**Kick-off: mobile glass loading, cutting and breaking table**

Our customers are glazing workshops that run their own machines and pay for their own repairs. Two people now carry stock sheets from rack to bench, which causes most of their injuries and broken glass. They want one mobile table on which a single operator can fetch a sheet, cut it and break it.

- Glass: flat sheets from 2400 x 1800 mm to 3600 x 2400 mm, up to 12 mm thick. The largest weighs 260 kg.
- Racks hold the glass on its long edge, leaning 5 degrees from upright. The table takes the front sheet only.
- From flat to the rack position in 25 s or less.
- One person must be able to shift a full sheet on the table, and to break long scores in both directions.
- Working surface at 800 mm, level with the existing benches.
- The empty table must pass lengthwise through a 2.4 m doorway. The aisle along the racks is 4 m wide. Floors are concrete, with lips up to 5 mm.
- Travel under its own power at 9 m/min or more.
- Mass up to 1250 kg.
- Supply: three-phase 380 V, 50 Hz, 7 kW at most, and shop air at 0.6 MPa.
- Duty: 100 sheets a day for ten years, among glass dust and splinters.
- A stop command or a power cut must not release a sheet that is being carried.
- Wearing parts must be available from trade suppliers and changeable in the workshop with hand tools.

Volume is 120 tables a year. The selling price should be about EUR 25,000, so a table may cost us about EUR 15,000 to build. Processes and suppliers are open.

## Design

The largest sheet, 3.6 x 2.4 x 0.012 m at 2500 kg/m3, weighs 259 kg; I reckon with 260 kg, or 2550 N. It has to go from 5 degrees past upright to flat, and the machine under it has to fit a doorway that is as wide as the sheet is deep.

**A sheet deeper than the doorway allows**

A deck of the full 2400 mm would not pass a 2.4 m door. I make it 2050 deep and 3600 long, and let the largest sheet overhang the rear by about 350 mm.

I could tilt the whole deck to the rack. The panels weigh an estimated 310 kg, and with their centre about 1 m from the hinge they would add 3 kN m to every swing. So only three arms tilt, at a pitch of 1030, through slots of 260 between four fixed panels. Each arm has three 200 mm vacuum cups. They span 1785 mm along the arm, too close to an 1800 sheet, so a small valve shuts off the top cup.

At the alarm level of -75 kPa a cup sealing on 188 mm pulls 2.08 kN. With two arms holding and friction of 0.5, six cups carry 6.2 kN in shear, 2.4 times the sheet. Friction on wet glass has to be tested.

The cups park 56 mm under the felt. Each set sits on a rail that two pairs of links and an air cylinder raise by about 106 mm, to 50 above the felt, or 30 with the sprung stems pushed right in. Without this lift the sheet would strike the deck's edge on its way down. A rail with its third of the sheet weighs 1.1 kN; a 63 mm cylinder gives 3117 mm2 x 0.6 MPa = 1.87 kN, about 1.7 after friction. I rate each arm at this third, so a sheet that misses an arm may weigh 87 kg for each arm that it covers.

**One push for three arms**

With its lower edge at the hinge side, a full sheet has its centre 1.17 m from the tilt axis: 3.0 kN m. Arms and rails add an estimated 1.2, so I need 4.2 kN m. The jack's lever is shortest with the arms down, 199 mm, which makes 21 kN. An air cylinder would need a bore of 212 mm at 0.6 MPa, and would be springy. Hydraulics would bring a power pack, and oil near glass and felt. I take a 50 kN worm screw jack with a 2.2 kW brake motor that gives it 25 kN. At 1430 rpm, 7:1 and a 7 mm lead it runs at 24 mm/s, and its 494 mm stroke takes 21 s. The hardest push comes with the screw short. Beyond about 65 degrees the load has passed over the axis, and the jack pulls.

Two jacks would have to be kept in step. One jack costs less, but must stand beside the middle arm, at y = -360. A 120 x 120 x 10 torque tube in S355 spreads its thrust to the arms. At the inverter's peak of 37 kN the near tilt bearing takes 37 x 1107 / 1493 = 27 kN, so I choose spherical roller units of 85 kN static rating, dowelled to their plates.

The thrust reverses with every sheet, from 21 kN push to about 12 kN pull, so fatigue at the welds sets the walls: 10 in the torque tube, 8 in the side beams, 6 in the centre beam. I estimate a stress range near 155 MPa at the worst weld toe against 180 allowed, still to be tested. Lighter tube serves elsewhere, which keeps the mass down.

A safety nut follows the jack nut 2 mm behind, and that gap shows the wear. A collar stops the nut just past 100 degrees. Behind both, two folding restraints come straight at 103 degrees, where a full sheet has dropped 0.26 m from its highest point; at 116 it would be 0.46.

**Two directions without turning**

The deck is 3600 x 2050, so its diagonal is 4.14 m: it cannot turn in a 4 m aisle. It approaches the rack on two driven 180 mm wheels and two rear castors. For travel along the aisle, a 160 mm air cylinder presses a crosswise driven wheel down under the centre beam and lifts the front wheels 14 mm. It gives 12 kN against an estimated 7.8 with the arms low; with a sheet upright it would need 11.3, so the controls allow the change only under 25 degrees. A second wheel at the rear is pressed down with 2.45 kN to keep the table square, while the castors stay on the floor. Steered drive wheels would need a slewing drive each.

Worm gearmotors of 60:1 give 13 m/min forward and 11 sideways. At the rack each front wheel carries about 5.2 kN. Its axle runs in a pillow block on each side, 63 mm from the wheel's middle: 2.6 kN x 63 mm on a keyed 30 mm seat is 72 MPa, or 144 with a notch factor of 2, against some 200 for turned C45.

At full tilt the sheet hangs 0.8 m ahead of the front axle, 2.0 kN m, and the arms add about 1. The fixed mass holds it down with an estimated 7 kN m.

**The deck**

A powered cutting bridge would need two axes over 3.6 m and does not fit the price, so the operator scores by hand. Each panel is a welded frame of 40 x 80 tube under 18 mm plywood and 3 mm felt. A 2.2 kW blower feeds the rear cross beam, which is also the air main, then the frame tubes and 96 jets of 4 mm. Glass 12 mm thick presses with 294 Pa and the blower gives 4 kPa, but the float over open slots needs a trial.

Four beech bars at mid-depth and one 1790 mm bar square to them rise 15 mm under a score. Each rests on short-stroke cylinders of 40 bore, 754 N apiece at 0.6 MPa.

**Making, wiring and mending it**

At 120 a year, castings of my own would not repay their patterns. The structure is sawn box section and laser-cut plate, welded in jigs; holes that must line up are drilled or reamed after welding. Panels stand on M16 studs in 22 mm holes, which take up 3 mm of weld scatter each way. Axles and pins are turned, the cabinet is folded sheet. Jack, reducers, cylinders, bearings, wheels and switchgear are catalogue parts that a workshop can reorder; the rail cylinders need rods 12 mm longer than standard.

Six lines pass from the chassis round the tilt axis in a free loop, then along a duct on the torque tube. Each arm has its own vacuum tank, check valve and gauge. A stop cuts the drives and vents the valves but leaves the pump running; the brake and the 3.5 degree screw hold the arms. The isolator sits 605 mm above the floor, just under the cabinet's roof: at 545, level with the breakers, it would be 55 mm below the 0.6 m that EN 60204-1 asks for.

Assembly goes from the painted chassis to wheels and air plant, tilt frame, jack, arms, restraints, cabinet, and panels last. Windows in the felt reach the deck screws, so a board comes off with its felt on.

**Check against the brief**

- Sheet sizes and 260 kg: met with all three arms holding, whose cups span 2260 of the shortest sheet's 2400; the largest sheet overhangs. The cups touch only the front sheet; whether the next one clings to it is to be tested.
- Rack lean of 5 degrees: met, the arms reach 10. The operator inches them to the rack's angle.
- Swing in 25 s: met at full speed, 21 s; with slow running and inching, to be tested.
- Shifting a sheet by hand: to be tested.
- Breaking in both directions: met in layout, with the sheet slid to fixed bars; the breaking itself is to be tested.
- Surface at 800 mm: met.
- 2.4 m door: met, 2.1 m over the lashing ears. 4 m aisle: met by sideways travel; the swing takes about 3.1 m.
- 5 mm lips: missed in sideways travel and, at rated torque, forward with a sheet upright; otherwise to be tested. The raised side wheels clear the floor by 11 mm, but in sideways travel the front one climbs a lip with up to 7.8 kN x 27 mm = 210 N m, against its motor's 80. That wheel needs a gearmotor of over 210 N m at the same speed. On the axle one so big would reach the floor, so it must sit higher in a new fork and drive by chain; the friction this takes at the lip, 27 / 70 = 0.39, is to be tested. Forward, a front wheel needs 5.2 kN x 29.6 mm = 154 N m against a rated 140, so its inverter must give the short peak of 210, or the gearmotor must grow.
- 9 m/min: met, 11 at the slower.
- 1250 kg: met, 1100 kg.
- 380 V: met, within the 5% that IEC 60034-1 allows 400 V motors. 7 kW: not shown yet. The motors' shaft ratings alone add up to 7.0 kW, so the controls lock out travel while the arms tilt, and tilt while the table travels. Tilt, blower and pump then take 5.15 / 0.8 = 6.4 kW at an estimated efficiency of 0.8, and the controls 0.1. The tilt inverter's peak would add 1.4, so the controls must also stop the blower while the arms tilt. Air at 0.6 MPa: met.
- Ten years at 100 sheets a day: to be tested at the welds. The jack nut runs about 100 m a day; its wear and heat must be worked out. Against glass dust the screw has a guard with a wiper, the cups have filters and the cabinet gaskets; the open link bushes need a trial in it.
- Holding a sheet: met for a stop, missed for a power cut. The tanks then hold the vacuum for a time still to be tested, but nothing can lower the sheet before it runs out. The jack motor needs a brake release and a hand crank to lower the sheet, both worked from outside the table, since the near arm comes down 0.1 m from the motor. It takes 494 turns from full tilt, and the tanks must be shown to outlast them.
- Repairs: met for cups, bushes, wheels and their bearings, which are catalogue items held by screws, pins or press fits. Missed for the tilt bearings: they are catalogue items too, but the tilt frame must be hoisted out to change them. The pivot stubs must unscrew and draw inward, away from the closed pivot plates, with the frame propped; that joint has to be worked out for 27 kN. How the jack nut comes out with the arms propped is still to be worked out. Felts and beech bars are cut from stock.
- Cost: not costed; that must be done against EUR 15,000 before release. One jack, hand scoring, stock sections and catalogue drives serve it.

Weak spots: the restraints are sized for a resting load, not a fall. Their bars, pins and lugs must be made to catch a full sheet with the arms, and the jolt reckoned into the table's balance. Sideways travel rests the front on one central wheel; how far off centre a sheet may then lie must be reckoned. The stop button sits only 470 mm above the floor, 130 mm below the 0.6 m that EN 60204-1 asks for hand controls too. It must go up beside the isolator, whose outgoing cable must then pass round its contacts.

The model that follows doesn't yet have the chain-driven side wheel, the blower's lockout, the brake release with its crank, the unscrewing pivot stubs, the stronger restraints or the raised stop button, and its release waits for all of them.

design.py (build123d, millimetres) builds the pieces and their assembly, and ends with product, the parts list, where each made piece names the folder of its shop programs. Its other words: bodies: what moves as one, the first standing still; joins: how the copies of a body hold; joints: a tree, each at 0 in the pose drawn; stops: copies that meet at the end of a range; loops: pins that close a linkage; couples: gears, screws, belts and cables; rolls: how it runs on the floor; springs: their two ends; cables: drawn only; order: each copy with the way it comes from, and how far; show: about six seconds of the product at work; along: threaded on before the wire is fixed; carries: the load of its use; yearly: how many are made in a year; spec: the ratings, loads, sizes and flows of such a product; drives: what moves each axis; tools: tool points with their payload. Part 1 of 5:

FILE: design.py
"""Mobile glass loading, cutting and breaking table: three tilting arms between four air-float panels."""

import math
from collections import namedtuple
from contextlib import contextmanager

from build123d import *

# x runs from the hinge edge to the rear, y along the table with the cabinet at -y.
# On an arm, s runs along it from the tilt axis and n stands square to it, toward the glass.

LENGTH, DEPTH, HEIGHT = 3600, 2050, 800
SIDES = {"near": -1, "far": 1}

# Tubes: width, height, wall
BEAM, CROSS, POST, UPRIGHT, STRINGER = (80, 80, 8), (80, 60, 4), (60, 60, 3), (40, 40, 4), (40, 60, 3)
CENTRE_BEAM = (*BEAM[:2], 6)  # the beams and the torque tube take the jack's reversing thrust in heavy walls
FRAME, BEARER, JACK_BEAM = (40, 80, 2.5), (60, 100, 3), (100, 80, 6)
TORQUE, ARM, RAIL, TIP = (120, 120, 10), (80, 60, 4), (80, 50, 3), (60, 40, 3)
CORNER = 1.5  # outer corner radius of a tube, in walls
CAP, LEAD_IN = 4, 0.5
FLOAT = 1.5  # side play where one weldment is pinned to another
BUSH, BIG_BUSH = (20, 23, 10), (25, 28, 25)  # ISO 3547
RIVET_NUT = {5: (7, 5, 13.5, 15), 8: (11, 5.5, 16, 16)}  # body, start and end of the thread, length

# Chassis
BEAM_Z, BEAM_Y, NOSE_X = 225, 730, -40
BEAM_TOP, BEAM_BOTTOM, BEAM_IN, BEAM_OUT = BEAM_Z + BEAM[1] / 2, BEAM_Z - BEAM[1] / 2, BEAM_Y - BEAM[0] / 2, BEAM_Y + BEAM[0] / 2
CROSS_X, CROSS_LENGTH = (460, 1740), 3460
CROSS_Z, CROSS_TOP = BEAM_TOP + CROSS[1] / 2, BEAM_TOP + CROSS[1]
TAIL_X, CENTRE_TAIL_X = CROSS_X[1] + CROSS[0] / 2, 2045  # rear ends
CHANNEL, CHANNEL_X, CHANNEL_Z = (80, 43, 5), 18, 215
RIB, RIB_PITCH = 6, 64
EAR, EAR_Z, EAR_HOLE, EAR_HOLE_Y = (165, 115, 10), 212, 22, 823
POST_Y, POST_TOP = (250, 770, 1290, 1690), 570
BRACKET, BRACKET_LENGTH, STUD_OFFSET, STUD, STUD_LENGTH = (60, 35, 5), 50, 55, 16, 70
STUD_HOLE, STUD_WASHER = 22, (17, 30, 3)  # room for the studs of a welded frame, between washers ISO 7089
SPIGOT, SPIGOT_WALL, SPIGOT_LENGTH, AIR_WAY = 40, 2, 40, 36  # the rear cross beam is the air main
HOSE_WALL, HOSE_GAP, HOSE_BORE, CLIP = 3, 5, 39.6, (12, 1)
INLET_PLATE, SUPPLY_Z, INLET_SCREWS = (100, 110, 8), 460, (82, 92)
TRAY_X, TRAY_LENGTH, TRAY, TRAY_TOP = 1500, 370, 5, 255
TRAY_WIDTH, TRAY_Y = BEAM_Y - BEAM[0], BEAM_Y / 2
BLOWER_AT, BLOWER_FEET, BLOWER_PORT, BLOWER_NOSE = (1440, 400), (140, 230), 58, 110
PUMP_AT, PUMP_FEET = (1410, -365), (150, 240)
TANK_X, TANK_Y, TANK_FEET, TANK, TANK_VALVE = 1580, (-575, -385, -195), (110, 150), (140, 270), (50, 90, 40)  # one for each arm
FILTER_Z, FILTER_SCREWS, FILTER_HEAD, FILTER_BRACKET, FILTER_OFFSET = 490, 30, (34, 38, 50), (80, 50, 6), 55  # bracket
CABLE_TAB, TAB_LAP, CHASSIS_EARTH_Z = (60, 25, 4), 18, 345

# Front wheels
WHEEL_X, WHEEL_D, TREAD, HUB = 100, 180, 50, 60
REDUCER_Y, REDUCER_PLATE = 535, (110, 175, 6)
# Worm reducers: centre distance, half length, top, width, pitches of the foot holes, flange, motor diameter, motor length
NMRV063, NMRV050 = (63, 72, 102, 112, (100, 85), 160, 130, 230), (50, 60, 84, 92, (80, 70), 120, 124, 205)
WORM_RATIO, CASE_THREAD, FOOT, FOOT_HOLE = 60, 16, 7, 8.5
FACE_PCD, REACTION_ARM, REACTION_EYE = 95, (150, 4), 14  # output face and torque arm of an NMRV063
REACTION_LUG, REACTION_SLOT = 10, (16, 11)
AXLE, WHEEL_SEAT, COLLAR, SPACER, INSERT_RING = 25, 30, 36, 16, 34
KEY, KEY_DEPTH = (40, 8, 7), 4  # DIN 6885 A
PILLOW_HEIGHT, PILLOW_PITCH, PILLOW_FOOT = 36.5, 105, 15  # UCP205
PILLOW_OFFSET = HUB / 2 + SPACER + INSERT_RING / 2  # each side of the wheel
ANGLE, ANGLE_LENGTH, ANGLE_RIB = (65, 100, 10), 150, 8
SHELF_Z = WHEEL_D / 2 + PILLOW_HEIGHT
CASTOR_Y, CASTOR_D, CASTOR_TRAIL, CASTOR_HOLES, CASTOR_PLATE = 960, 200, 55, (105, 80), (150, 120, 15)

# Sideways gear
LIFT_STROKE, SIDE_WHEEL_D, SIDE_COLLAR = 25, 150, 14
FORK, FORK_BACK, FORK_CHEEK, FORK_GAP, OVAL_PITCH = (270, 140, 12), 138, 12, 3, 99  # the gap lets the piston stop first
FORK_TOP = BEAM_BOTTOM - FORK_GAP
FORK_Z = FORK_TOP - FORK[2]
SIDE_AXLE_Z = FORK_Z - NMRV050[2]
SIDE_REDUCER_X = HUB / 2 + SIDE_COLLAR + NMRV050[3] / 2
GUIDE_ROD, GUIDE_SLEEVE, GUIDE_LENGTH, GUIDE_SPIGOT = 25, 40, 130, (16, 5)
GUIDE_PLAY = 0.15  # before chroming; the two rods of a fork run free together
# Place and guides, then the catalogue sizes of a compact cylinder: WH is its shoulder; the rod has a female thread, with its relief and depth
Lift = namedtuple("Lift", "x guides bore body height pitch screw hole rod shoulder thread relief depth")
FRONT_LIFT = Lift(220, 112, 160, 178, 116, 144, 12, 14.3, 40, 17, 24, (19.6, 4.5), 40)
REAR_LIFT = Lift(1910, 100, 125, 134, 106, 110, 10, 10.5, 32, 11, 16, (13, 3), 25)  # ISO 21287
LIFT_PLATE, LIFT_GRIP = 12, 98  # the screws' heads lie so high in the cylinder
LIFT_SEAT = BEAM_TOP + LIFT_PLATE
ROD_BOSS, BOSS_SPIGOT, BOSS_FLOAT, BOSS_GROOVE, TOMMY = 32, 16, 0.5, (12, 1.35), (8, 14)  # groove for DIN 6799

# Panels
SLOT, ARM_PITCH = 260, 1030
FELT, BOARD, RIM = 3, 18, 20
FRAME_TOP = HEIGHT - FELT - BOARD
FRAME_Z, FRAME_BOTTOM = FRAME_TOP - FRAME[1] / 2, FRAME_TOP - FRAME[1]
BEARER_Z, BEARER_BOTTOM, BEARER_INSET = FRAME_BOTTOM - BEARER[1] / 2, FRAME_BOTTOM - BEARER[1], 30
INNER, OUTER = ARM_PITCH - SLOT, LENGTH // 2 - ARM_PITCH - SLOT // 2
PANEL_Y = {INNER: ARM_PITCH / 2, OUTER: (LENGTH - OUTER) / 2}
PANEL_POSTS = {INNER: POST_Y[:2], OUTER: POST_Y[2:]}
BAR_GAP, DUCT_Y, AIR_PORT = 60, 130, 25  # tubes under the boards
MID_X = (BAR_GAP + FRAME[0]) / 2
JET_X, JET, JET_SEAT, JET_BORE = range(165, 1000, 150), 8, 8.5, 4  # air jets, from the middle of the panel, drilled after welding
BOARD_SCREW_X, SCREW_WINDOW = (240, 840), 12
PLUG_Y = 230  # a bolt plugs the weld vent of each outer bearer

# Breaker bars
BAR, BAR_BEVEL, BAR_LIFT = (30, 16), 5, 15
BAR_Z = HEIGHT - FELT - BAR[1]  # a bar rests level with the boards; the rods screw in its carrier to set it so
BAR_LENGTH, BAR_OFFSET = {INNER: 600, OUTER: 530}, {INNER: -30, OUTER: 0}
LONG_BAR, LONG_BAR_Y, LONG_CARRIER_X = 1790, 315, 450
BAR_SLOT, BAR_SLOT_END, BAR_SLOT_R = 32, 6, 5
CARRIER, RAM_PITCH, BAR_SCREW_X = (500, 30, 8), 380, (-225, 0, 225)
STRAP, RAM_BODY, RAM_HEIGHT, RAM_HOLES = (140, 70, 8), 55, 60, 38  # ISO 21287, bore 40
RAM_SHOULDER, RAM_THREAD, RAM_NUT, ROD_RELIEF = RAM_HEIGHT + 7, 19, 5, (12, 6)  # WH 7 and M10x1.25 of ISO 21287

# Tilt frame
PIVOT_X, PIVOT_Z, TILT, TILT_MAX = 30, 325, 40, 100
PIVOT_PLATE, PIVOT_PLATE_TOP, FLANGE_PITCH, FLANGE_RING = (130, 12), 388, 92, 43  # four-bolt flange of size 207
DOWEL, DOWEL_Z = (10, 24), 48  # two take each bearing's shear
STUB, STUB_HUB, STUB_START = 35, 50, 660
CHEEK_Y, CHEEK, CHEEK_R, CHEEK_HEEL = 675, 20, 65, 150
TORQUE_S, TORQUE_N = 160, 145
TORQUE_FRONT, TORQUE_BACK = TORQUE_S - TORQUE[0] / 2, TORQUE_S + TORQUE[0] / 2
TORQUE_BOTTOM, TORQUE_TOP = TORQUE_N - TORQUE[1] / 2, TORQUE_N + TORQUE[1] / 2
TORQUE_LENGTH = 2 * ARM_PITCH + ARM[0]
ARM_N, ARM_END = TORQUE_TOP + ARM[1] / 2, 1265
GUSSET, GUSSET_END = 5, 760
WIREWAY, WIREWAY_LENGTH, WIREWAY_N, WIREWAY_SCREWS, WIREWAY_SLOTS = 50, 2000, 170, (-480, 480), 20
WIREWAY_HOLE, WIREWAY_FLOOR_SLOT = 5.5, 12  # ISO 273 medium for M5, and the length of the slots in the floor
MANIFOLD_Y, MANIFOLD_LENGTH = (-960, 0, 960), 60
MANIFOLD_SCREWS = [y + k * WIREWAY_SLOTS / 2 for y in MANIFOLD_Y for k in (-1, 1)]

# Rail lift
LINK, LINK_ANGLE, LINK_BAR, LINK_Y, LINK_ROOTS = 258, 14, (40, 10), 50, (150, 1235)
LINK_RUN, LINK_RISE = LINK * math.cos(math.radians(LINK_ANGLE)), LINK * math.sin(math.radians(LINK_ANGLE))
BOSS, BOSS_LENGTH, LINK_SEAT = 32, 15, 16
WASHER, PLAY = (36, 3), 0.05
RAIL_N, RAIL_START, RAIL_END, TIP_END = ARM_N + LINK_RISE, 235, 1510, 1925
RAIL_TOP = RAIL_N + RAIL[1] / 2
TRUNNION, ROD_PIN_S, ROD_PIN, ROD_WINDOW, RAIL_STROKE = (1142, 140), 1148, 16, (50, 32), 110  # tie-rod cylinder SC63
ROD_REACH = math.hypot(ROD_PIN_S - TRUNNION[0], RAIL_N - TRUNNION[1])
HANGER, HANGER_TOP, HANGER_NOTCH, PAD = (110, 10), 257, 24, (110, 44, 6)
BLOCK, BLOCK_SCREWS = (120, 40, 10), 86
SWITCH_S, SWITCH_PAD, SWITCH_SCREWS = 1010, (150, 40, 12), 40
HOSE_HOLE_S, HOSE_HOLE, LEAD_HOLE_S, LEAD_HOLE = 1410, 36, 905, 16
ARM_SLOT, NOSE_SLOT, STEM_SLOT, ROD_SLOT = 34, 54, (195, 305), (1090, 1180)

# Cups
CUP_S, CUP_D, CUP_HEIGHT, CUP_TRAVEL = (285, 1315, 1870), 200, 54, 20
SLEEVE, SLEEVE_LENGTH, STEM = 36, 60, BUSH[0]
STEM_THREAD, STEM_PITCH, STEM_END, STEM_BORE = 16, 1.5, 20, 6.8
STEM_HEAD, STEM_FLATS, SLEEVE_NECK, CUP_PILOT = (30, 8), 24, 27, 6
SPRING, SPRING_WIRE, SPRING_FITTED, SPRING_FREE = 34, 3, 44, 54
CUP_BACK = SLEEVE_LENGTH / 2 + SPRING_FITTED - CUP_PILOT  # above the middle of the rail
SLEEVE_TOP = CUP_BACK - CUP_TRAVEL
SHUT_OFF_S, SHUT_OFF, SHUT_OFF_LUG = 1595, (60, 18, 24), (15, 18)

# Restraints
STAY, STAY_PIN, STAY_FOOT, STAY_Y = 368, (375, 165), (465, 370), 72  # the foot is a plain lug
STAY_STUB, STAY_GAP = 32, 0.4

# Tilt jack
JACK_X, JACK_Y, JACK_Z, JACK_EYE = 1230, -360, 350, (280, 160)
JACK_RATIO, JACK_LEAD, JACK_SCREW = 7, 7, 40
JACK_PIN, JACK_EAR, PIVOT_BOSS = BIG_BUSH[0], 20, (50, 60)
JACK_BEAM_X, JACK_CHEEK_R, JACK_RING = 1240, 32, 20
JACK_BASE, JACK_BASE_Z, JACK_HOLES = (150, 190, 20), 40, (110, 150)
JACK_FOOT, JACK_FACE, JACK_WORM = JACK_BASE_Z + JACK_BASE[2], 190, (65, 125)
GUARD, GUARD_WALL, GUARD_FLANGE, GUARD_PCD, GUARD_BUSH = 80, 6, (130, 12), 108, 35
GUARD_HEAD, GUARD_COLLAR = 45, 62  # length, and the bore of the collar that stops the nut
GUARD_SEAT, GUARD_SCREW = 69, 18  # bore for the bush, and its screws from the mouth
NUT_LENGTH, NUT_THREAD, NUT_PITCH, NUT_SPIGOT = 50, 48, 2, 50
SAFETY_NUT, WEAR_GAP, OVERRUN = 25, 2, 2  # the nuts run so far past each end of the tilt before they meet a stop
NUT_HOME = JACK_FACE + OVERRUN + SAFETY_NUT + WEAR_GAP
NUT_LOCK, NUT_LOCK_TIP = 15, 21.7  # the set screw that keeps the nut from turning: from the shoulder, and from the axis
PUSH, PUSH_WALL, PUSH_CAP = 60, 8, 10
EYE, EYE_NECK, LUG, LUG_R = 25, 85, 15, 32

# Cabinet and valve box
SHEET, BEND_R = 1.5, 1.5
CABINET, CABINET_X, CABINET_Y, CABINET_Z = (1015, 400, 245), 1137.5, -1490, 445
CABINET_BOLTS = (870, 220)  # the upper front bolt goes in under the isolator switch
CABINET_BOLT_Z = 10
DOOR, DOOR_GAP, DOOR_LAP, DOOR_FRAME = (480, 352, 14), 4, 15, 3
GASKET, GASKET_INSET = (9, 16), 5  # before the door squeezes it
RATING_PLATE, RATING_AT, RATING_RIVETS = (95, 52, 1), (-163, 127), (86, 43)
TONGUE, TONGUE_Z, DOOR_EARTH, ANTENNA_AT = (12, 100), 50, (455, 140), (200, -70)
HINGE_PITCH, HINGE_OFFSET, DOOR_SWING, LOCK_OFFSET = 250, 7, 120, 42
CONTROL_Y, ISOLATOR_Z, STOP_Z, INLET_Z, CONTROL_HOLE, INLET_HOLE = -1685, 605, 470, 330, 22.5, 25.5
GLAND_DEPTH, GLAND_HOLE, GLAND_PITCH, EARTH_AT = 25, 20.5, 40, (460, 150)
DIN_X, DIN_Z, DIN_LENGTH, DIN_SCREWS, CLINCH_HOLE = 220, (100, -70), 400, 384, 6.4
GRILLE, FAN_CUT, FAN_SCREWS, FAN_AT, VENT_X, VENT_DEPTH = (150, 6), 122, 136, (125, 100), (-320, -150), 130  # air enters through the floor and leaves by the fan
BOX, BOX_X, BOX_Y, BOX_Z, BOX_LIP = (200, 395, 170), 1850, -1640, 492, 20
BOX_BOLT_Z, BOX_LID_SCREWS, BOX_SLOT, BOX_SLOT_R = (380, 520), 150, (110, 136), 10
VALVE_Y, VALVE_Z, VALVE_SCREWS, VALVE_PITCH, VALVE_TOP = 20, 20, 180, 30, 80
DUMP, DUMP_AT, DUMP_SCREWS = (50, 60, 45), (40, -135), 40
GAUGE, GAUGE_AT, ALARM_AT = 50, [(x, 140) for x in (-60, 0, 60)], (-60, 70)  # in the lid

# Width, height, depth, grams and rating of the switchgear
GEAR = {
    "Main breaker": (54, 90, 75, 350, "circuit breaker 3-pole 400 V 20 A"),
    "Drive breaker": (54, 90, 75, 330, "circuit breaker 3-pole 400 V 10 A"),
    "Control breaker": (36, 90, 75, 220, "circuit breaker 2-pole 400 V 2 A"),
    "Drive contactor": (45, 85, 100, 400, "contactor 3-pole 400 V 18 A, coil 24 V"),
    "Safety relay": (23, 100, 110, 200, "safety relay 24 V"),
    "Motor starter": (45, 100, 130, 700, "motor starter 400 V with short-circuit and overload trip, 4 to 6.3 A"),
    "Pump starter": (45, 100, 130, 700, "motor starter 400 V with short-circuit and overload trip, 1.6 to 2.5 A"),
    "Brake relay": (36, 90, 70, 150, "brake relay and rectifier 400 V 1 A"),
    "Power supply": (40, 100, 115, 600, "power supply 400 V to 24 V 5 A"),
    "Buffer module": (50, 100, 120, 1300, "uninterruptible supply 24 V 5 A, 1.3 Ah, with its own charger and fuse"),
    "PLC": (150, 90, 80, 550, "PLC 24 V, 24 inputs, 16 outputs, RS-485"),
    "PLC extension": (45, 90, 80, 250, "PLC extension 24 V, 16 inputs, 16 outputs"),
    "Radio receiver": (80, 90, 60, 300, "radio remote receiver 24 V with stop relay and RS-485"),
    "Tilt inverter": (108, 128, 150, 1700, "inverter 400 V 2.2 kW 5.5 A on a heat sink with fan"),
    "Travel inverter": (68, 128, 130, 1000, "inverter 400 V 0.75 kW 2.5 A on a heat sink"),
    "End clamp": (8, 44, 35, 15, "screw end bracket"),
    "Terminal strip": (290, 50, 45, 500, "terminal strip 400 V 24 A with earth terminals"),
}
GEAR_ROWS = {
    (-1, 0): ["Main breaker", "Drive contactor", "Drive breaker", "Drive breaker", "Control breaker", "Brake relay", "Motor starter", "Pump starter"],
    (-1, 1): ["End clamp", "Tilt inverter", "Travel inverter", "Travel inverter", "Travel inverter", "End clamp"],
    (1, 0): ["Control breaker", "Power supply", "Buffer module", "Safety relay", "PLC", "PLC extension"],
    (1, 1): ["Terminal strip", "Radio receiver"],
}
GEAR_START = 6 - DIN_SCREWS / 2
# Name and x of the devices on each rail
GEAR_AT = {(k, row): [(name, k * DIN_X + GEAR_START + sum(GEAR[other][0] for other in names[:i]) + GEAR[name][0] / 2) for i, name in enumerate(names)] for (k, row), names in GEAR_ROWS.items()}
INVERTER_X, STRIP_X = [x for name, x in GEAR_AT[-1, 1] if "inverter" in name], GEAR_AT[1, 1][0][1]
# A gland under each inverter, two under the last, and eight under the terminal strip
GLAND_X = INVERTER_X[:3] + [INVERTER_X[3] + k * GLAND_PITCH / 2 for k in (-1, 1)] + [STRIP_X + (i - 3.5) * GLAND_PITCH for i in range(8)]

X, Y, Z = Vector(1, 0, 0), Vector(0, 1, 0), Vector(0, 0, 1)
CORE = {5: 4.2, 6: 5, 8: 6.8, 10: 8.5, 12: 10.2}
BASE = (Align.CENTER, Align.CENTER, Align.MIN)
CUT = Mode.SUBTRACT


def on_arm(s, n, tilt=TILT):
    """x and z of a point of the tilt frame."""
    c, q = math.cos(math.radians(tilt)), math.sin(math.radians(tilt))
    return PIVOT_X + s * c - n * q, PIVOT_Z + s * q + n * c


def jack_length(tilt):
    return math.dist(on_arm(*JACK_EYE, tilt), (JACK_X, JACK_Z))


PUSH_LENGTH = round(jack_length(0)) - EYE_NECK - PUSH_CAP - NUT_HOME - NUT_LENGTH
COLLAR_AT = math.ceil(jack_length(TILT_MAX)) - EYE_NECK - PUSH_CAP - PUSH_LENGTH + OVERRUN
GUARD_END = COLLAR_AT + GUARD_HEAD
GREASE_AT = round(jack_length(TILT)) - EYE_NECK - PUSH_CAP - PUSH_LENGTH + NUT_LOCK


# Features


def corners(a, b):
    return [(i * a / 2, j * b / 2) for i in (-1, 1) for j in (-1, 1)]


def ring_of(pcd, count=4, start=45):
    return [(pcd / 2 * math.cos(a), pcd / 2 * math.sin(a)) for a in (math.radians(start + 360 * i / count) for i in range(count))]


def tube(size, start, end):
    """A length of box section along x."""
    w, h, wall = size
    with BuildSketch(Plane.YZ.offset(start)) as section:
        RectangleRounded(w, h, CORNER * wall)
        RectangleRounded(w - 2 * wall, h - 2 * wall, (CORNER - 1) * wall, mode=CUT)
    extrude(section.sketch, amount=end - start)


def channel(size, start, end):
    """A length of channel along x, its back on z = 0."""
    w, h, wall = size
    with BuildSketch(Plane.YZ.offset(start)) as section:
        Rectangle(w, h, align=(Align.CENTER, Align.MIN))
        with Locations((0, wall)):
            Rectangle(w - 2 * wall, h, align=(Align.CENTER, Align.MIN), mode=CUT)
    extrude(section.sketch, amount=end - start)


def plate(w, h, t, r=0):
    """A flat plate about the origin."""
    with BuildSketch() as outline:
        RectangleRounded(w, h, r) if r else Rectangle(w, h)
    extrude(outline.sketch, amount=t / 2, both=True)


def holes(d, points, along=Z, depth=None):
    """Holes right through, or to a depth from the face that their points lie on."""
    with Locations(*[Plane(Vector(*p), z_dir=along) for p in points]):
        Hole(d / 2, depth)


def rod(d, start, along, length, mode=Mode.ADD):
    with Locations(Plane(start, z_dir=along)):
        Cylinder(d / 2, length, align=BASE, mode=mode)


def block(xs, ys, zs, r=0, mode=Mode.ADD):
    """A block between limits, its upright edges rounded."""
    with BuildSketch(Plane.XY.offset(zs[0])) as outline:
        with Locations((sum(xs) / 2, sum(ys) / 2)):
            RectangleRounded(xs[1] - xs[0], ys[1] - ys[0], r) if r else Rectangle(xs[1] - xs[0], ys[1] - ys[0])
    extrude(outline.sketch, amount=zs[1] - zs[0], mode=mode)


def hexagon(flats, start, along, length, mode=Mode.ADD):
    with BuildSketch(Plane(start, z_dir=along)) as outline:
        RegularPolygon(flats / 2, 6, major_radius=False)
    extrude(outline.sketch, amount=length, mode=mode)


def turned(points, mode=Mode.ADD):
    """A body of revolution about z through (radius, z) points."""
    with BuildSketch(Plane.XZ) as section:
        Polygon(*points, align=None)
    revolve(section.sketch, Axis.Z, mode=mode)


def shaft(steps, start=0, bore=0, edge=0.8):
    """A stepped shaft along z from (diameter, length) steps; each end has a lead-in."""
    points, z = [], start
    for d, length in steps:
        points += [(d / 2, z), (d / 2, z + length)]
        z += length
    first, last = points[0][0], points[-1][0]
    turned([(bore / 2, start), (first - edge, start), (first, start + edge), *points[1:-1], (last, z - edge), (last - edge, z), (bore / 2, z)])


def drilled(d, start, along, depth):
    """A blind hole with its drill point."""
    rod(d, start, along, depth, CUT)
    with Locations(Plane(Vector(start) + along * depth, z_dir=along)):
        Cone(d / 2, 0, 0.3 * d, align=BASE, mode=CUT)


def tapped(d, start, along, depth):
    """A blind thread with its core hole."""
    rod(d, start, along, depth, CUT)
    drilled(CORE[d], start, along, depth + 5)


def countersunk(d, head, points, along=Z, depth=None):
    with Locations(*[Plane(Vector(*p), z_dir=along) for p in points]):
        CounterSinkHole(d / 2, head / 2, depth, counter_sink_angle=90)


def nut_seats(d, points, outward, wall):
    """Holes for flush rivet nuts in one wall of a tube."""
    body = RIVET_NUT[d][0]
    countersunk(body, body + 2 * LEAD_IN, points, outward, 2 * wall)


def seats(d, points, length):
    """Holes for pins and bushes through a piece that lies about z = 0, with a lead-in at each end."""
    for k in (-1, 1):
        countersunk(d, d + 2 * LEAD_IN, [(x, y, k * length / 2) for x, y in points], Z * k)


def lug_outline(r, foot):
    """An eye of radius r about the origin, with straight flanks to the two ends of its foot."""
    touch = []
    for (x, y), turn in zip(foot, (1, -1)):
        a = math.atan2(y, x) + turn * math.acos(r / math.hypot(x, y))
        touch.append((r * math.cos(a), r * math.sin(a)))
    with BuildSketch() as outline:
        Circle(r)
        Polygon(foot[1], foot[0], touch[0], (0, 0), touch[1], align=None)
    return outline.sketch


def folded(width, depth, length, plane, lip=0):
    """Sheet folded to a U that opens toward +z, with lips turned in if asked."""
    with BuildSketch(plane) as section:
        height = depth if lip else 2 * depth
        with Locations((0, height / 2)):
            RectangleRounded(width, height, BEND_R + SHEET)
            RectangleRounded(width - 2 * SHEET, height - 2 * SHEET, BEND_R, mode=CUT)
        with Locations((0, depth - 2 * SHEET if lip else depth)):
            Rectangle(width - 2 * lip if lip else 2 * width, 2 * depth, align=(Align.CENTER, Align.MIN), mode=CUT)
    extrude(section.sketch, amount=length / 2, both=True)


# Chassis


def make_side_beam():
    with BuildPart() as p:
        tube(BEAM, NOSE_X, TAIL_X)
    return p.part


def make_centre_beam():
    with BuildPart() as p:
        tube(CENTRE_BEAM, CHANNEL_X, CENTRE_TAIL_X)
        for lift in (FRONT_LIFT, REAR_LIFT):
            holes(GUIDE_SLEEVE, [(lift.x + k * lift.guides, 0) for k in (-1, 1)])
            holes(lift.rod + 4, [(lift.x, 0)])
    return p.part


def make_jack_beam():
    with BuildPart() as p:
        tube(JACK_BEAM, -TRAY_WIDTH / 2, TRAY_WIDTH / 2)
    return p.part


def make_beam_cap():
    with BuildPart() as p:
        plate(*BEAM[:2], CAP, CORNER * BEAM[2])
    return p.part


def make_front_channel():
    with BuildPart() as p:
        channel(CHANNEL, -BEAM_IN, BEAM_IN)
    return p.part


def make_channel_rib():
    with BuildPart() as p:
        plate(CHANNEL[1] - CHANNEL[2] - 8, CHANNEL[0] - 2 * CHANNEL[2] - 0.5, RIB)
    return p.part


def make_ear():
    """Closes the nose of a side beam and takes a lashing hook."""
    w, h, t = EAR
    with BuildPart() as p:
        with BuildSketch() as outline:
            Rectangle(w, h, align=(Align.MIN, Align.CENTER))
            fillet(outline.vertices().group_by(Axis.X)[-1], 42)
        extrude(amount=t / 2, both=True)
        holes(EAR_HOLE, [(EAR_HOLE_Y - BEAM_IN, 0)])
    return p.part


def make_reducer_plate():
    """Shields a reducer, and carries the lug of its torque arm."""
    with BuildPart() as p:
        plate(*REDUCER_PLATE, 6)
    return p.part


def make_reaction_lug():
    """Slotted along the torque arm, so that the reducer rides on its axle."""
    root, top = CHANNEL_X + REDUCER_PLATE[2] - WHEEL_X, CHANNEL_Z + CHANNEL[0] / 2 - WHEEL_D / 2 - REACTION_ARM[0]
    with BuildPart() as p:
        extrude(lug_outline(20, [(root, top - 55), (root, top - 5)]), amount=REACTION_LUG / 2, both=True)
        with BuildSketch():
            SlotOverall(*REACTION_SLOT, rotation=90)
        extrude(amount=REACTION_LUG, both=True, mode=CUT)
    return p.part


def make_wheel_angle():
    w, h, wall = ANGLE
    with BuildPart() as p:
        with BuildSketch(Plane.YZ):
            Rectangle(w, wall, align=Align.MIN)
            Rectangle(wall, h, align=Align.MIN)
        extrude(amount=ANGLE_LENGTH / 2, both=True)
        holes(10, [(k * PILLOW_PITCH / 2, PILLOW_OFFSET - BEAM[0] / 2) for k in (-1, 1)])
    return p.part


def make_angle_rib():
    w, h = ANGLE[0] - ANGLE[2], ANGLE[1] - 2 * ANGLE[2]
    with BuildPart() as p:
        with BuildSketch():
            Polygon((0, 0), (w, 0), (w, 8), (8, h), (0, h), align=None)
        extrude(amount=ANGLE_RIB / 2, both=True)
    return p.part


def make_pivot_plate():
    w, t = PIVOT_PLATE
    with BuildPart() as p:
        block((-w / 2, w / 2), (SHELF_Z + ANGLE[1] - PIVOT_Z, PIVOT_PLATE_TOP - PIVOT_Z), (-t / 2, t / 2), 4)
        holes(13, corners(FLANGE_PITCH, FLANGE_PITCH))
        seats(DOWEL[0], [(0, k * DOWEL_Z) for k in (-1, 1)], t)
    return p.part


def make_front_cross_beam():
    with BuildPart() as p:
        tube(CROSS, -CROSS_LENGTH / 2, CROSS_LENGTH / 2)
    return p.part


def make_rear_cross_beam():
    with BuildPart() as p:
        tube(CROSS, -CROSS_LENGTH / 2, CROSS_LENGTH / 2)
        holes(AIR_WAY, [(k * y, 0, CROSS[1] / 2) for y in PANEL_Y.values() for k in (-1, 1)], Z, 2 * CROSS[2])
        holes(AIR_WAY, [(BLOWER_AT[1] + BLOWER_PORT, CROSS[0] / 2, 0)], Y, 2 * CROSS[2])
    return p.part


def make_cross_cap():
    with BuildPart() as p:
        plate(*CROSS[:2], CAP, CORNER * CROSS[2])
    return p.part


def make_spigot():
    with BuildPart() as p:
        Cylinder(SPIGOT / 2, SPIGOT_LENGTH, align=BASE)
        holes(SPIGOT - 2 * SPIGOT_WALL, [(0, 0)])
    return p.part


def make_post():
    with BuildPart() as p:
        tube(POST, 0, POST_TOP - CAP - CROSS_TOP)
    return p.part


def make_post_cap():
    with BuildPart() as p:
        plate(*POST[:2], CAP, CORNER * POST[2])
    return p.part


def make_post_bracket():
    """Stands out from the head of a post, flanges down, and takes a levelling stud."""
    with BuildPart() as p:
        channel(BRACKET, POST[0] / 2, POST[0] / 2 + BRACKET_LENGTH)
        holes(STUD_HOLE, [(STUD_OFFSET, 0)])
    return p.part


def make_castor_plate():
    with BuildPart() as p:
        plate(*CASTOR_PLATE, 8)
        holes(10, corners(*CASTOR_HOLES))
    return p.part


def feet(at, pitch):
    return [(at[0] + x, at[1] + y) for x, y in corners(*pitch)]


def tray(y, bolts):
    with BuildPart() as p:
        plate(TRAY_LENGTH, TRAY_WIDTH, TRAY)
        holes(9, [(a - TRAY_X, b - y) for a, b in bolts])
    return p.part


def make_blower_tray():
    return tray(TRAY_Y, feet(BLOWER_AT, BLOWER_FEET))


def make_vacuum_tray():
    return tray(-TRAY_Y, feet(PUMP_AT, PUMP_FEET) + [foot for y in TANK_Y for foot in feet((TANK_X, y), TANK_FEET)])


def make_restraint_lug():
    h = STAY_FOOT[1] - CROSS_TOP
    with BuildPart() as p:
        extrude(lug_outline(22, [(26, -h), (-26, -h)]), amount=LINK_BAR[1] / 2, both=True)
        seats(BUSH[0], [(0, 0)], LINK_BAR[1])
    return p.part


def make_jack_cheek():
    """Rings the jack beam, so that the thrust goes into all four of its walls."""
    (w, h, wall), x, y = JACK_BEAM, JACK_BEAM_X - JACK_X, BEAM_Z - JACK_Z
    with BuildPart() as p:
        with BuildSketch():
            add(lug_outline(JACK_CHEEK_R, [(x + w / 2 + JACK_RING, y), (x - w / 2 + 5, y)]))
            with Locations((x, y - JACK_RING / 4)):
                RectangleRounded(w + 2 * JACK_RING, h + 1.5 * JACK_RING, 12)
            with Locations((x, y)):
                RectangleRounded(w + 0.2, h + 0.2, CORNER * wall, mode=CUT)
        extrude(amount=JACK_EAR / 2, both=True)
        seats(JACK_PIN, [(0, 0)], JACK_EAR)
    return p.part


def make_stringer():
    with BuildPart() as p:
        tube(STRINGER, CROSS_X[0] + CROSS[0] / 2, CROSS_X[1] - CROSS[0] / 2)
    return p.part


def make_upright():
    """Carries the cabinet on its outer face."""
    w, _, wall = UPRIGHT
    bolts = [CABINET_Z + CABINET_BOLT_Z + k * CABINET_BOLTS[1] / 2 - CROSS_TOP for k in (-1, 1)]
    with BuildPart() as p:
        tube(UPRIGHT, 0, bolts[1] + 30)
        nut_seats(8, [(x, -w / 2, 0) for x in bolts], -Y, wall)
    return p.part


def make_filter_bracket():
    """Holds a filter away from its post, with room for both ports and for a hand round the bowl."""
    w, h, t = FILTER_BRACKET
    with BuildPart() as p:
        block((-FILTER_OFFSET, w - FILTER_OFFSET), (-h / 2, h / 2), (-t, 0), 3)
        holes(5, [(0, k * FILTER_SCREWS / 2) for k in (-1, 1)])
    return p.part


def make_inlet_plate():
    with BuildPart() as p:
        plate(*INLET_PLATE, 6)
        holes(5, corners(*INLET_SCREWS))
    return p.part


def make_box_bracket():
    with BuildPart() as p:
        tube(CROSS, BOX_BOLT_Z[0] - 35, BOX_BOLT_Z[1] + 30)
        nut_seats(8, [(z, CROSS[0] / 2, 0) for z in BOX_BOLT_Z], Y, CROSS[2])
    return p.part


def make_cable_tab():
    """Stands out from a beam under a bundle; the hole takes a tie."""
    w, h, t = CABLE_TAB
    with BuildPart() as p:
        with BuildSketch() as outline:
            Rectangle(w, h, align=(Align.MIN, Align.CENTER))
            fillet(outline.vertices().group_by(Axis.X)[-1], 6)
        extrude(amount=t / 2, both=True)
        holes(6, [(w - 8, 0)])
    return p.part


# Running gear


def axle_seats(reducer, gap):
    """Middle of the reducer, of the wheel, and the outer end of the bearing, along an axle; the gap lies between reducer and wheel."""
    wheel = reducer[3] + gap + HUB / 2
    return reducer[3] / 2, wheel, wheel + HUB / 2 + SPACER + INSERT_RING


MAIN_GAP = BEAM_Y - HUB / 2 - REDUCER_Y - NMRV063[3] / 2
REDUCER_SPACER = MAIN_GAP - SPACER - INSERT_RING


def axle(reducer, gap, collar):
    """1 short at each end, so that the washers clamp the hubs against the collar."""
    drive, wheel, end = axle_seats(reducer, gap)
    with BuildPart() as p:
        shaft([(AXLE - 0.02, reducer[3] + gap - collar - 1), (COLLAR, collar), (WHEEL_SEAT - 0.02, HUB - 1), (AXLE - 0.02, SPACER + INSERT_RING)], 1)
        tapped(8, (0, 0, 1), Z, 20)
        tapped(8, (0, 0, end - 1), -Z, 20)
        for z, d in ((drive, AXLE), (wheel, WHEEL_SEAT)):
            with BuildSketch(Plane.YZ.offset(d / 2 - KEY_DEPTH)):
                with Locations((0, z)):
                    SlotOverall(*KEY[:2], rotation=90)
            extrude(amount=KEY[2], mode=CUT)
    return p.part


def make_wheel_axle():
    return axle(NMRV063, MAIN_GAP, SPACER)


def make_side_axle():
    return axle(NMRV050, SIDE_COLLAR, SIDE_COLLAR)


def spacer(length):
    with BuildPart() as p:
        shaft([(34, length)], bore=AXLE + 0.2, edge=0.5)
    return p.part


def make_axle_spacer():
    return spacer(SPACER)


def make_reducer_spacer():
    return spacer(REDUCER_SPACER)


def make_end_washer():
    with BuildPart() as p:
        Cylinder(WASHER[0] / 2, WASHER[1], align=BASE)
        holes(8.5, [(0, 0)])
    return p.part


def make_guide_sleeve():
    with BuildPart() as p:
        shaft([(GUIDE_SLEEVE - 0.2, GUIDE_LENGTH)], -GUIDE_LENGTH / 2)
        seats(BIG_BUSH[1], [(0, 0)], GUIDE_LENGTH)
    return p.part


def make_guide_rod():
    """Its spigot stands in a reamed seat of the fork plate."""
    d, length = GUIDE_SPIGOT
    with BuildPart() as p:
        shaft([(d - 0.02, length), (GUIDE_ROD - GUIDE_PLAY, FORK_GAP + GUIDE_LENGTH + LIFT_STROKE + 5)], -length, edge=LEAD_IN)
        tapped(10, (0, 0, -length), Z, 22)
    return p.part


def lift_plate(lift):
    with BuildPart() as p:
        plate(lift.body, lift.body, LIFT_PLATE, 10)
        holes(lift.rod + 4, [(0, 0)])
        holes(lift.screw, corners(lift.pitch, lift.pitch))
    return p.part


def make_lift_plate():
    return lift_plate(FRONT_LIFT)


def make_rear_lift_plate():
    return lift_plate(REAR_LIFT)


SIDE_REDUCER_SCREWS = feet((SIDE_REDUCER_X, 0), NMRV050[4][::-1])


def fork_plate(lift):
    w, h, t = FORK
    with BuildPart() as p:
        block((FORK_BACK - w, FORK_BACK), (-h / 2, h / 2), (0, t), 10)
        holes(BOSS_SPIGOT + 2 * BOSS_FLOAT, [(0, 0)])
        countersunk(GUIDE_SPIGOT[0], 22.4, [(k * lift.guides, 0, 0) for k in (-1, 1)], -Z)
        countersunk(9, 18, [(x, y, t) for x, y in SIDE_REDUCER_SCREWS])
    return p.part


def make_fork_plate():
    return fork_plate(FRONT_LIFT)


def make_rear_fork_plate():
    return fork_plate(REAR_LIFT)


BOSS_NECK, BOSS_END = FORK[2] + 0.2, 3


def boss_stud(lift):
    return lift.depth - 5 - lift.relief[1]


def rod_boss(lift):
    """Lengthens the piston rod through the beam. Its spigot floats in the fork plate, so that the guides take the side load."""
    shank = LIFT_SEAT - lift.shoulder - FORK_TOP
    with BuildPart() as p:
        shaft([(BOSS_SPIGOT, BOSS_END), BOSS_GROOVE, (BOSS_SPIGOT, BOSS_NECK), (ROD_BOSS, shank), lift.relief, (lift.thread, boss_stud(lift))], -BOSS_END - BOSS_GROOVE[1] - BOSS_NECK, edge=1)
        holes(TOMMY[0], [(0, 0, TOMMY[1])], Y)
    return p.part


def make_rod_boss():
    return rod_boss(FRONT_LIFT)


def make_rear_rod_boss():
    return rod_boss(REAR_LIFT)


def make_fork_cheek():
    top, half = FORK_Z - SIDE_AXLE_Z, FORK[1] / 2 - 4
    with BuildPart() as p:
        with BuildSketch():
            Polygon((-half, top), (-half, -18), (-25, -40), (25, -40), (half, -18), (half, top), align=None)
        extrude(amount=FORK_CHEEK / 2, both=True)
        holes(COLLAR + 4, [(0, 0)])
        holes(10, [(k * OVAL_PITCH / 2, 0) for k in (-1, 1)])
    return p.part


# Panels: x from the middle of the panel, y outward


def mitred(length):
    """A rim tube, its outer side toward -y."""
    w = FRAME[0]
    tube(FRAME, -length / 2, length / 2)
    with BuildSketch() as ends:
        Polygon((-length / 2, -w / 2), (length / 2, -w / 2), (length / 2 - w, w / 2), (w - length / 2, w / 2), align=None)
    extrude(ends.sketch, amount=FRAME[1], both=True, mode=Mode.INTERSECT)


def make_side_tube():
    with BuildPart() as p:
        mitred(DEPTH)
        holes(AIR_PORT, [(k * MID_X, FRAME[0] / 2, 0) for k in (-1, 1)], Y, 2 * FRAME[2])
    return p.part


def end_tube(width):
    with BuildPart() as p:
        mitred(width)
    return p.part


def make_inner_end_tube():
    return end_tube(INNER)


def make_outer_end_tube():
    return end_tube(OUTER)


def mid_tube(width):
    with BuildPart() as p:
        tube(FRAME, FRAME[0] - width / 2, width / 2 - FRAME[0])
        holes(AIR_PORT, [(k * DUCT_Y, -FRAME[0] / 2, 0) for k in (-1, 1)], Y, 2 * FRAME[2])
    return p.part


def make_inner_mid_tube():
    return mid_tube(INNER)


def make_outer_mid_tube():
    return mid_tube(OUTER)


def air_tube(fed):
    _, h, wall = FRAME
    with BuildPart() as p:
        tube(FRAME, MID_X + FRAME[0] / 2, DEPTH / 2 - FRAME[0])
        holes(JET_SEAT, [(x, 0, h / 2) for x in JET_X], Z, 2 * wall)
        nut_seats(5, [(x, 0, h / 2) for x in BOARD_SCREW_X], Z, wall)
        if fed:
            holes(AIR_PORT, [(CROSS_X[1] - DEPTH / 2, 0, -h / 2)], Z, 2 * wall)
    return p.part


def make_front_air_tube():
    return air_tube(False)


def make_rear_air_tube():
    return air_tube(True)


def studs(width):
    return [y - STUD_OFFSET - PANEL_Y[width] for y in PANEL_POSTS[width]]


def bearer(width, fed):
    w, h, wall = BEARER
    with BuildPart() as p:
        tube(BEARER, BEARER_INSET - width / 2, width / 2 - BEARER_INSET)
        holes(STUD, [(x, 0, -h / 2) for x in studs(width)], Z, 2 * wall)
        if width == OUTER:
            nut_seats(8, [(PLUG_Y, -w / 2, 0)], -Y, wall)
        if fed:
            holes(AIR_WAY, [(0, 0, -h / 2)], Z, 2 * wall)
            holes(AIR_PORT, [(k * DUCT_Y, 0, h / 2) for k in (-1, 1)], Z, 2 * wall)
    return p.part


def make_inner_front_bearer():
    return bearer(INNER, False)


def make_inner_rear_bearer():
    return bearer(INNER, True)


def make_outer_front_bearer():
    return bearer(OUTER, False)


def make_outer_rear_bearer():
    return bearer(OUTER, True)


def make_bearer_cap():
    with BuildPart() as p:
        plate(*BEARER[:2], CAP, CORNER * BEARER[2])
    return p.part


RAM_SCREWS = [(k * RAM_HOLES / 2, k * RAM_HOLES / 2) for k in (-1, 1)]


def make_ram_strap():
    with BuildPart() as p:
        plate(*STRAP, 5)
        holes(6.6, RAM_SCREWS)
    return p.part


JETS = [(i * x, j * DUCT_Y) for x in JET_X for i in (-1, 1) for j in (-1, 1)]
BOARD_SCREWS = [(i * x, j * DUCT_Y) for x in BOARD_SCREW_X for i in (-1, 1) for j in (-1, 1)]


def deck_outline(width, long_bar):
    """The panel with the long bar is the near inner one, so outward is -y on its deck."""
    out = -1 if long_bar else 1
    with BuildSketch() as outline:
        RectangleRounded(DEPTH - 2 * RIM, width - 2 * RIM, 3)
        with Locations((0, out * BAR_OFFSET[width])):
            RectangleRounded(BAR_SLOT, BAR_LENGTH[width] + 2 * BAR_SLOT_END, BAR_SLOT_R, mode=CUT)
        if long_bar:
            with Locations((0, out * LONG_BAR_Y)):
                RectangleRounded(LONG_BAR + 2 * BAR_SLOT_END, BAR_SLOT, BAR_SLOT_R, mode=CUT)
    return outline.sketch


def board(width, long_bar=False):
    with BuildPart() as p:
        extrude(deck_outline(width, long_bar), amount=BOARD)
        holes(JET, JETS)
        countersunk(5.5, 11.2, [(x, y, BOARD) for x, y in BOARD_SCREWS])
    return p.part


def felt(width, long_bar=False):
    """The windows over the screws let a deck come off with its felt on."""
    with BuildPart() as p:
        extrude(deck_outline(width, long_bar), amount=FELT)
        holes(JET_BORE, JETS)
        holes(SCREW_WINDOW, BOARD_SCREWS)
    return p.part


def make_outer_board():
    return board(OUTER)


def make_inner_board():
    return board(INNER)


def make_slotted_board():
    return board(INNER, True)


def make_outer_felt():
    return felt(OUTER)


def make_inner_felt():
    return felt(INNER)


def make_slotted_felt():
    return felt(INNER, True)


BAR_SECTION = [(-BAR[0] / 2, 0), (BAR[0] / 2, 0), (BAR[0] / 2, BAR[1] - BAR_BEVEL), (BAR[0] / 2 - BAR_BEVEL, BAR[1]), (BAR_BEVEL - BAR[0] / 2, BAR[1]), (-BAR[0] / 2, BAR[1] - BAR_BEVEL)]
BAR_PILOT = (2.8, 13)


def bar(length, carriers=(0,)):
    with BuildPart() as p:
        with BuildSketch(Plane.YZ):
            Polygon(*BAR_SECTION, align=None)
        extrude(amount=length / 2, both=True)
        for (d, depth), row in ((BAR_PILOT, BAR_SCREW_X), (ROD_RELIEF, (-RAM_PITCH / 2, RAM_PITCH / 2))):
            for x in (c + x for c in carriers for x in row):
                drilled(d, (x, 0, 0), Z, depth)
    return p.part


def make_outer_bar():
    return bar(BAR_LENGTH[OUTER])


def make_inner_bar():
    return bar(BAR_LENGTH[INNER])


def make_long_bar():
    return bar(LONG_BAR, (-LONG_CARRIER_X, LONG_CARRIER_X))


def make_bar_carrier():
    w, h, t = CARRIER
    with BuildPart() as p:
        Box(w, h, t, align=BASE)
        holes(10, [(k * RAM_PITCH / 2, 0) for k in (-1, 1)])
        countersunk(4.5, 8, [(x, 0, 0) for x in BAR_SCREW_X], -Z)
    return p.part


# Tilt frame: x is s; on plates y is n, on tubes z is n


def make_torque_tube():
    with BuildPart() as p:
        tube(TORQUE, -TORQUE_LENGTH / 2, TORQUE_LENGTH / 2)
        holes(5, [(y, TORQUE[0] / 2, WIREWAY_N - TORQUE_N) for y in (*WIREWAY_SCREWS, *MANIFOLD_SCREWS)], Y, 1.5 * TORQUE[2])
    return p.part


def make_torque_cap():
    with BuildPart() as p:
        plate(*TORQUE[:2], GUSSET)
    return p.part


def make_pivot_cheek():
    """Its seat follows the corner of the torque tube, so that the weld runs round it."""
    toe = WIREWAY_N - WIREWAY / 2 - 5
    with BuildPart() as p:
        with BuildSketch() as outline:
            Circle(CHEEK_R)
            Polygon((0, -CHEEK_R), (CHEEK_HEEL, -CHEEK_R), (TORQUE_BACK, TORQUE_BOTTOM - 20), (TORQUE_BACK, TORQUE_BOTTOM), (TORQUE_FRONT, TORQUE_BOTTOM), (TORQUE_FRONT, toe), (TORQUE_FRONT - 18, toe), (0, 45), align=None)
            fillet(outline.vertices().sort_by_distance((TORQUE_FRONT, TORQUE_BOTTOM))[0], CORNER * TORQUE[2])
        extrude(amount=CHEEK / 2, both=True)
        holes(STUB_HUB + 0.3, [(0, 0)])
    return p.part


RING_START = BEAM_OUT - 2 - FLANGE_RING


def make_pivot_stub():
    with BuildPart() as p:
        shaft([(STUB_HUB, RING_START - FLOAT - STUB_START), (STUB - 0.02, FLOAT + FLANGE_RING)], edge=1)
    return p.part


def make_jack_lug():
    x = TORQUE_BACK - JACK_EYE[0]
    with BuildPart() as p:
        extrude(lug_outline(LUG_R, [(x, TORQUE_BOTTOM + 10 - JACK_EYE[1]), (x, TORQUE_TOP - 10 - JACK_EYE[1])]), amount=LUG / 2, both=True)
        seats(JACK_PIN, [(0, 0)], LUG)
    return p.part


def make_arm_beam():
    """The slots pass the low cup's stem with its hose, the piston rod, and the nose of its cylinder."""
    with BuildPart() as p:
        tube(ARM, TORQUE_FRONT, ARM_END)
        holes(BOSS, [(s, 0, 0) for s in LINK_ROOTS], Y)
        for (start, end), width, k in ((STEM_SLOT, ARM_SLOT, 1), (ROD_SLOT, ARM_SLOT, 1), (ROD_SLOT, NOSE_SLOT, -1)):
            with BuildSketch():
                with Locations(((start + end) / 2, 0)):
                    SlotOverall(end - start, width)
            extrude(amount=k * ARM[1], mode=CUT)
    return p.part


def make_arm_gusset():
    with BuildPart() as p:
        with BuildSketch():
            Polygon((TORQUE_BACK, TORQUE_BOTTOM), (GUSSET_END, TORQUE_TOP), (GUSSET_END, ARM_N + 15), (TORQUE_BACK, ARM_N + 15), align=None)
        extrude(amount=GUSSET / 2, both=True)
    return p.part

def make_link_boss():
    with BuildPart() as p:
        shaft([(BOSS - 0.2, BOSS_LENGTH)], -BOSS_LENGTH / 2, edge=LEAD_IN)
        seats(BUSH[1], [(0, 0)], BOSS_LENGTH)
    return p.part


def make_hanger_pad():
    with BuildPart() as p:
        plate(*PAD, 3)
    return p.part


BLOCK_HOLES = [(k * BLOCK_SCREWS / 2, 0) for k in (-1, 1)]


def make_cylinder_hanger():
    """The notch lets the cylinder's trunnion in from behind."""
    with BuildPart() as p:
        block((-HANGER[0] / 2, HANGER[0] / 2), (-BLOCK[1] / 2, HANGER_TOP - TRUNNION[1]), (-HANGER[1] / 2, HANGER[1] / 2), 4)
        with BuildSketch():
            with Locations((0, -BLOCK[1] / 2)):
                SlotCenterToCenter(BLOCK[1], HANGER_NOTCH, rotation=90)
        extrude(amount=HANGER[1], both=True, mode=CUT)
        holes(8, BLOCK_HOLES)
    return p.part


def make_trunnion_block():
    with BuildPart() as p:
        plate(*BLOCK, 14)
        seats(BUSH[1], [(0, 0)], BLOCK[2])
        holes(9, BLOCK_HOLES)
    return p.part


def flat_link(length, hole):
    with BuildPart() as p:
        with BuildSketch():
            with Locations((length / 2, 0)):
                SlotCenterToCenter(length, LINK_BAR[0])
        extrude(amount=LINK_BAR[1] / 2, both=True)
        seats(hole, [(0, 0), (length, 0)], LINK_BAR[1])
    return p.part


def make_lift_link():
    return flat_link(LINK, LINK_SEAT)


def make_restraint_bar():
    return flat_link(STAY, BUSH[1])


def make_link_axle():
    seat = LINK_BAR[1] - 0.5
    with BuildPart() as p:
        shaft([(LINK_SEAT - PLAY, seat), (BUSH[0] - PLAY, 2 * LINK_Y), (LINK_SEAT - PLAY, seat)], -LINK_Y - seat)
        for k in (-1, 1):
            tapped(8, (0, 0, k * (LINK_Y + seat)), Z * -k, 20)
    return p.part


def make_restraint_stub():
    neck, journal = STAY_Y - FLOAT - ARM[0] / 2 - GUSSET, LINK_BAR[1] + 2 * FLOAT
    with BuildPart() as p:
        shaft([(STAY_STUB, neck), (BUSH[0] - PLAY, journal)])
        tapped(8, (0, 0, neck + journal), -Z, 20)
    return p.part


def make_restraint_brace():
    """Carries the stub's bending across to the other gusset."""
    with BuildPart() as p:
        Cylinder(STAY_STUB / 2, ARM[0])
    return p.part


PIN_HEAD = 5
STAY_GRIP, ROD_GRIP, EYE_GRIP, JACK_GRIP = 2 * LINK_BAR[1] + 3 * STAY_GAP, RAIL[0] + 1, PIVOT_BOSS[1] + 2 * (FLOAT + LUG) + 1, PIVOT_BOSS[1] + 2 * (FLOAT + JACK_EAR) + 1


def headed_pin(d, grip, through=False, stock=0):
    """Stock is what the lathe leaves on the diameter for grinding."""
    with BuildPart() as p:
        shaft([(d + 10, PIN_HEAD), (d - PLAY + stock, grip)], -PIN_HEAD, edge=0.8 + stock / 3)
        holes(8, [(0, 0)]) if through else tapped(8, (0, 0, grip), -Z, 20)
    return p.part


def make_restraint_pin():
    return headed_pin(BUSH[0], STAY_GRIP, True)


def make_rod_pin():
    return headed_pin(ROD_PIN, ROD_GRIP)


def make_eye_pin(stock=0):
    return headed_pin(JACK_PIN, EYE_GRIP, stock=stock)


def make_jack_pin(stock=0):
    return headed_pin(JACK_PIN, JACK_GRIP, stock=stock)


# Cup rails


def make_cup_rail():
    _, h, wall = RAIL
    with BuildPart() as p:
        tube(RAIL, RAIL_START, RAIL_END)
        holes(BOSS, [(s + LINK_RUN, 0, 0) for s in LINK_ROOTS], Y)
        holes(ROD_PIN, [(ROD_PIN_S, 0, 0)], Y)
        holes(SLEEVE, [(s, 0) for s in CUP_S[:2]])
        for d, k in zip(ROD_WINDOW, (-1, 1)):
            holes(d, [(ROD_PIN_S, 0, k * h / 2)], Z, 2 * wall)
        holes(HOSE_HOLE, [(HOSE_HOLE_S, 0, -h / 2)], Z, 2 * wall)
        holes(LEAD_HOLE, [(LEAD_HOLE_S, 0, h / 2)], Z, 2 * wall)
    return p.part


def make_rail_cap():
    with BuildPart() as p:
        plate(*RAIL[:2], PAD[2], CORNER * RAIL[2])
    return p.part


def make_rail_tip():
    with BuildPart() as p:
        tube(TIP, RAIL_END + PAD[2], TIP_END)
        holes(SLEEVE, [(CUP_S[2], 0)])
        nut_seats(5, [(SHUT_OFF_S, -SHUT_OFF_LUG[0], -TIP[1] / 2)], -Z, TIP[2])
    return p.part


def make_tip_cap():
    with BuildPart() as p:
        plate(*TIP[:2], CAP, CORNER * TIP[2])
    return p.part


def make_switch_pad():
    with BuildPart() as p:
        plate(*SWITCH_PAD, 4)
        holes(5, [(k * SWITCH_SCREWS / 2, 0) for k in (-1, 1)])
    return p.part


def make_cup_sleeve():
    """A bush in each end guides the stem; its neck guides the spring and stops the cup."""
    with BuildPart() as p:
        shaft([(SLEEVE - 0.2, SLEEVE_LENGTH), (SLEEVE_NECK, SLEEVE_TOP - SLEEVE_LENGTH / 2)], -SLEEVE_LENGTH / 2, edge=LEAD_IN)
        for z, k in ((-SLEEVE_LENGTH / 2, -1), (SLEEVE_TOP, 1)):
            countersunk(BUSH[1], BUSH[1] + 2 * LEAD_IN, [(0, 0, z)], Z * k)
    return p.part


STEM_RELIEF, STEM_START = (13.6, 3), -SLEEVE_LENGTH / 2 - STEM_HEAD[1]


def make_cup_stem():
    """Hollow, for the vacuum; its head keeps it in the sleeve and takes a spanner."""
    d, high = STEM_HEAD
    with BuildPart() as p:
        shaft([STEM_HEAD, (STEM - PLAY, SLEEVE_LENGTH / 2 + CUP_BACK), STEM_RELIEF, (STEM_THREAD, STEM_END - STEM_RELIEF[1])], STEM_START, STEM_BORE, 1)
        rod(8, (0, 0, STEM_START), Z, 9, CUT)
        with Locations(*[(0, k * (STEM_FLATS + d) / 2, STEM_START) for k in (-1, 1)]):
            Box(d, d, high, align=BASE, mode=CUT)
    return p.part


def make_cup_spring():
    with BuildPart() as p:
        Cylinder(SPRING / 2, SPRING_FITTED, align=BASE)
        holes(SPRING - 2 * SPRING_WIRE, [(0, 0)])
    return p.part


# Tilt jack: z along the screw from the rear pin, x up


def make_jack_base():
    with BuildPart() as p:
        plate(*JACK_BASE, 10)
        holes(14, corners(*JACK_HOLES))
    return p.part


def saddle(foot, reach, seat, t):
    """A plate from a foot of some width, so far along y, to a hollow that takes a pivot boss about the origin."""
    with BuildPart() as p:
        with BuildSketch():
            Polygon((-foot / 2, reach), (-seat[0] / 2, seat[1]), (seat[0] / 2, seat[1]), (foot / 2, reach), align=None)
            Circle(PIVOT_BOSS[0] / 2, mode=CUT)
        extrude(amount=t / 2, both=True)
    return p.part


def make_jack_ear():
    return saddle(90, JACK_BASE_Z, (60, 7), JACK_EAR)


def pivot_boss():
    """A bush goes in each end, and a nipple feeds the room between them."""
    d, length = PIVOT_BOSS
    with BuildPart() as p:
        shaft([PIVOT_BOSS], -length / 2, edge=1)
        seats(BIG_BUSH[1], [(0, 0)], length)
        rod(8, (0, 0, 0), X, d, CUT)
    return p.part


def make_jack_boss():
    return pivot_boss()


def make_eye_boss():
    return pivot_boss()


def make_guard_flange():
    with BuildPart() as p:
        Cylinder(GUARD_FLANGE[0] / 2, GUARD_FLANGE[1], align=BASE)
        holes(GUARD - 2 * GUARD_WALL, [(0, 0)])
        holes(9, ring_of(GUARD_PCD))
    return p.part


GUARD_START = JACK_FACE + GUARD_FLANGE[1]
GUARD_LENGTH = COLLAR_AT - GUARD_START


def make_guard_tube():
    """The grease nipple's hole also gives a key its way to the nut's set screw, and a feeler to the gap that shows the nut's wear."""
    with BuildPart() as p:
        Cylinder(GUARD / 2, GUARD_LENGTH, align=BASE)
        holes(GUARD - 2 * GUARD_WALL, [(0, 0)])
        rod(8, (0, 0, GREASE_AT - GUARD_START), X, GUARD, CUT)
    return p.part


def make_guard_head():
    """Holds the wiper bush; the collar behind it stops the nut just past full tilt."""
    with BuildPart() as p:
        Cylinder(GUARD / 2, GUARD_HEAD, align=BASE)
        holes(GUARD_COLLAR, [(0, 0)])
        rod(GUARD_SEAT, (0, 0, GUARD_HEAD), -Z, GUARD_BUSH + 1, CUT)
        holes(5, [(0, 0, GUARD_HEAD - GUARD_SCREW)], Y)
    return p.part


def make_guard_bush():
    with BuildPart() as p:
        shaft([(GUARD_SEAT - 0.2, GUARD_BUSH), (GUARD, 6)], -GUARD_BUSH, PUSH + 0.5)
        holes(5.1, [(0, 0, -GUARD_SCREW)], Y)
    return p.part


def make_push_tube():
    with BuildPart() as p:
        Cylinder(PUSH / 2, PUSH_LENGTH, align=BASE)
        holes(PUSH - 2 * PUSH_WALL, [(0, 0)])
        rod(NUT_THREAD, (0, 0, 0), Z, NUT_SPIGOT + 4, CUT)
        rod(NUT_THREAD - NUT_PITCH, (0, 0, 0), Z, NUT_SPIGOT + 12, CUT)
        rod(6, (0, 0, NUT_LOCK), X, PUSH, CUT)
    return p.part


def make_push_cap():
    with BuildPart() as p:
        Cylinder(PUSH / 2 - 1, PUSH_CAP, align=BASE)
    return p.part


def make_jack_eye():
    return saddle(44, EYE_NECK, (50, 15), EYE)
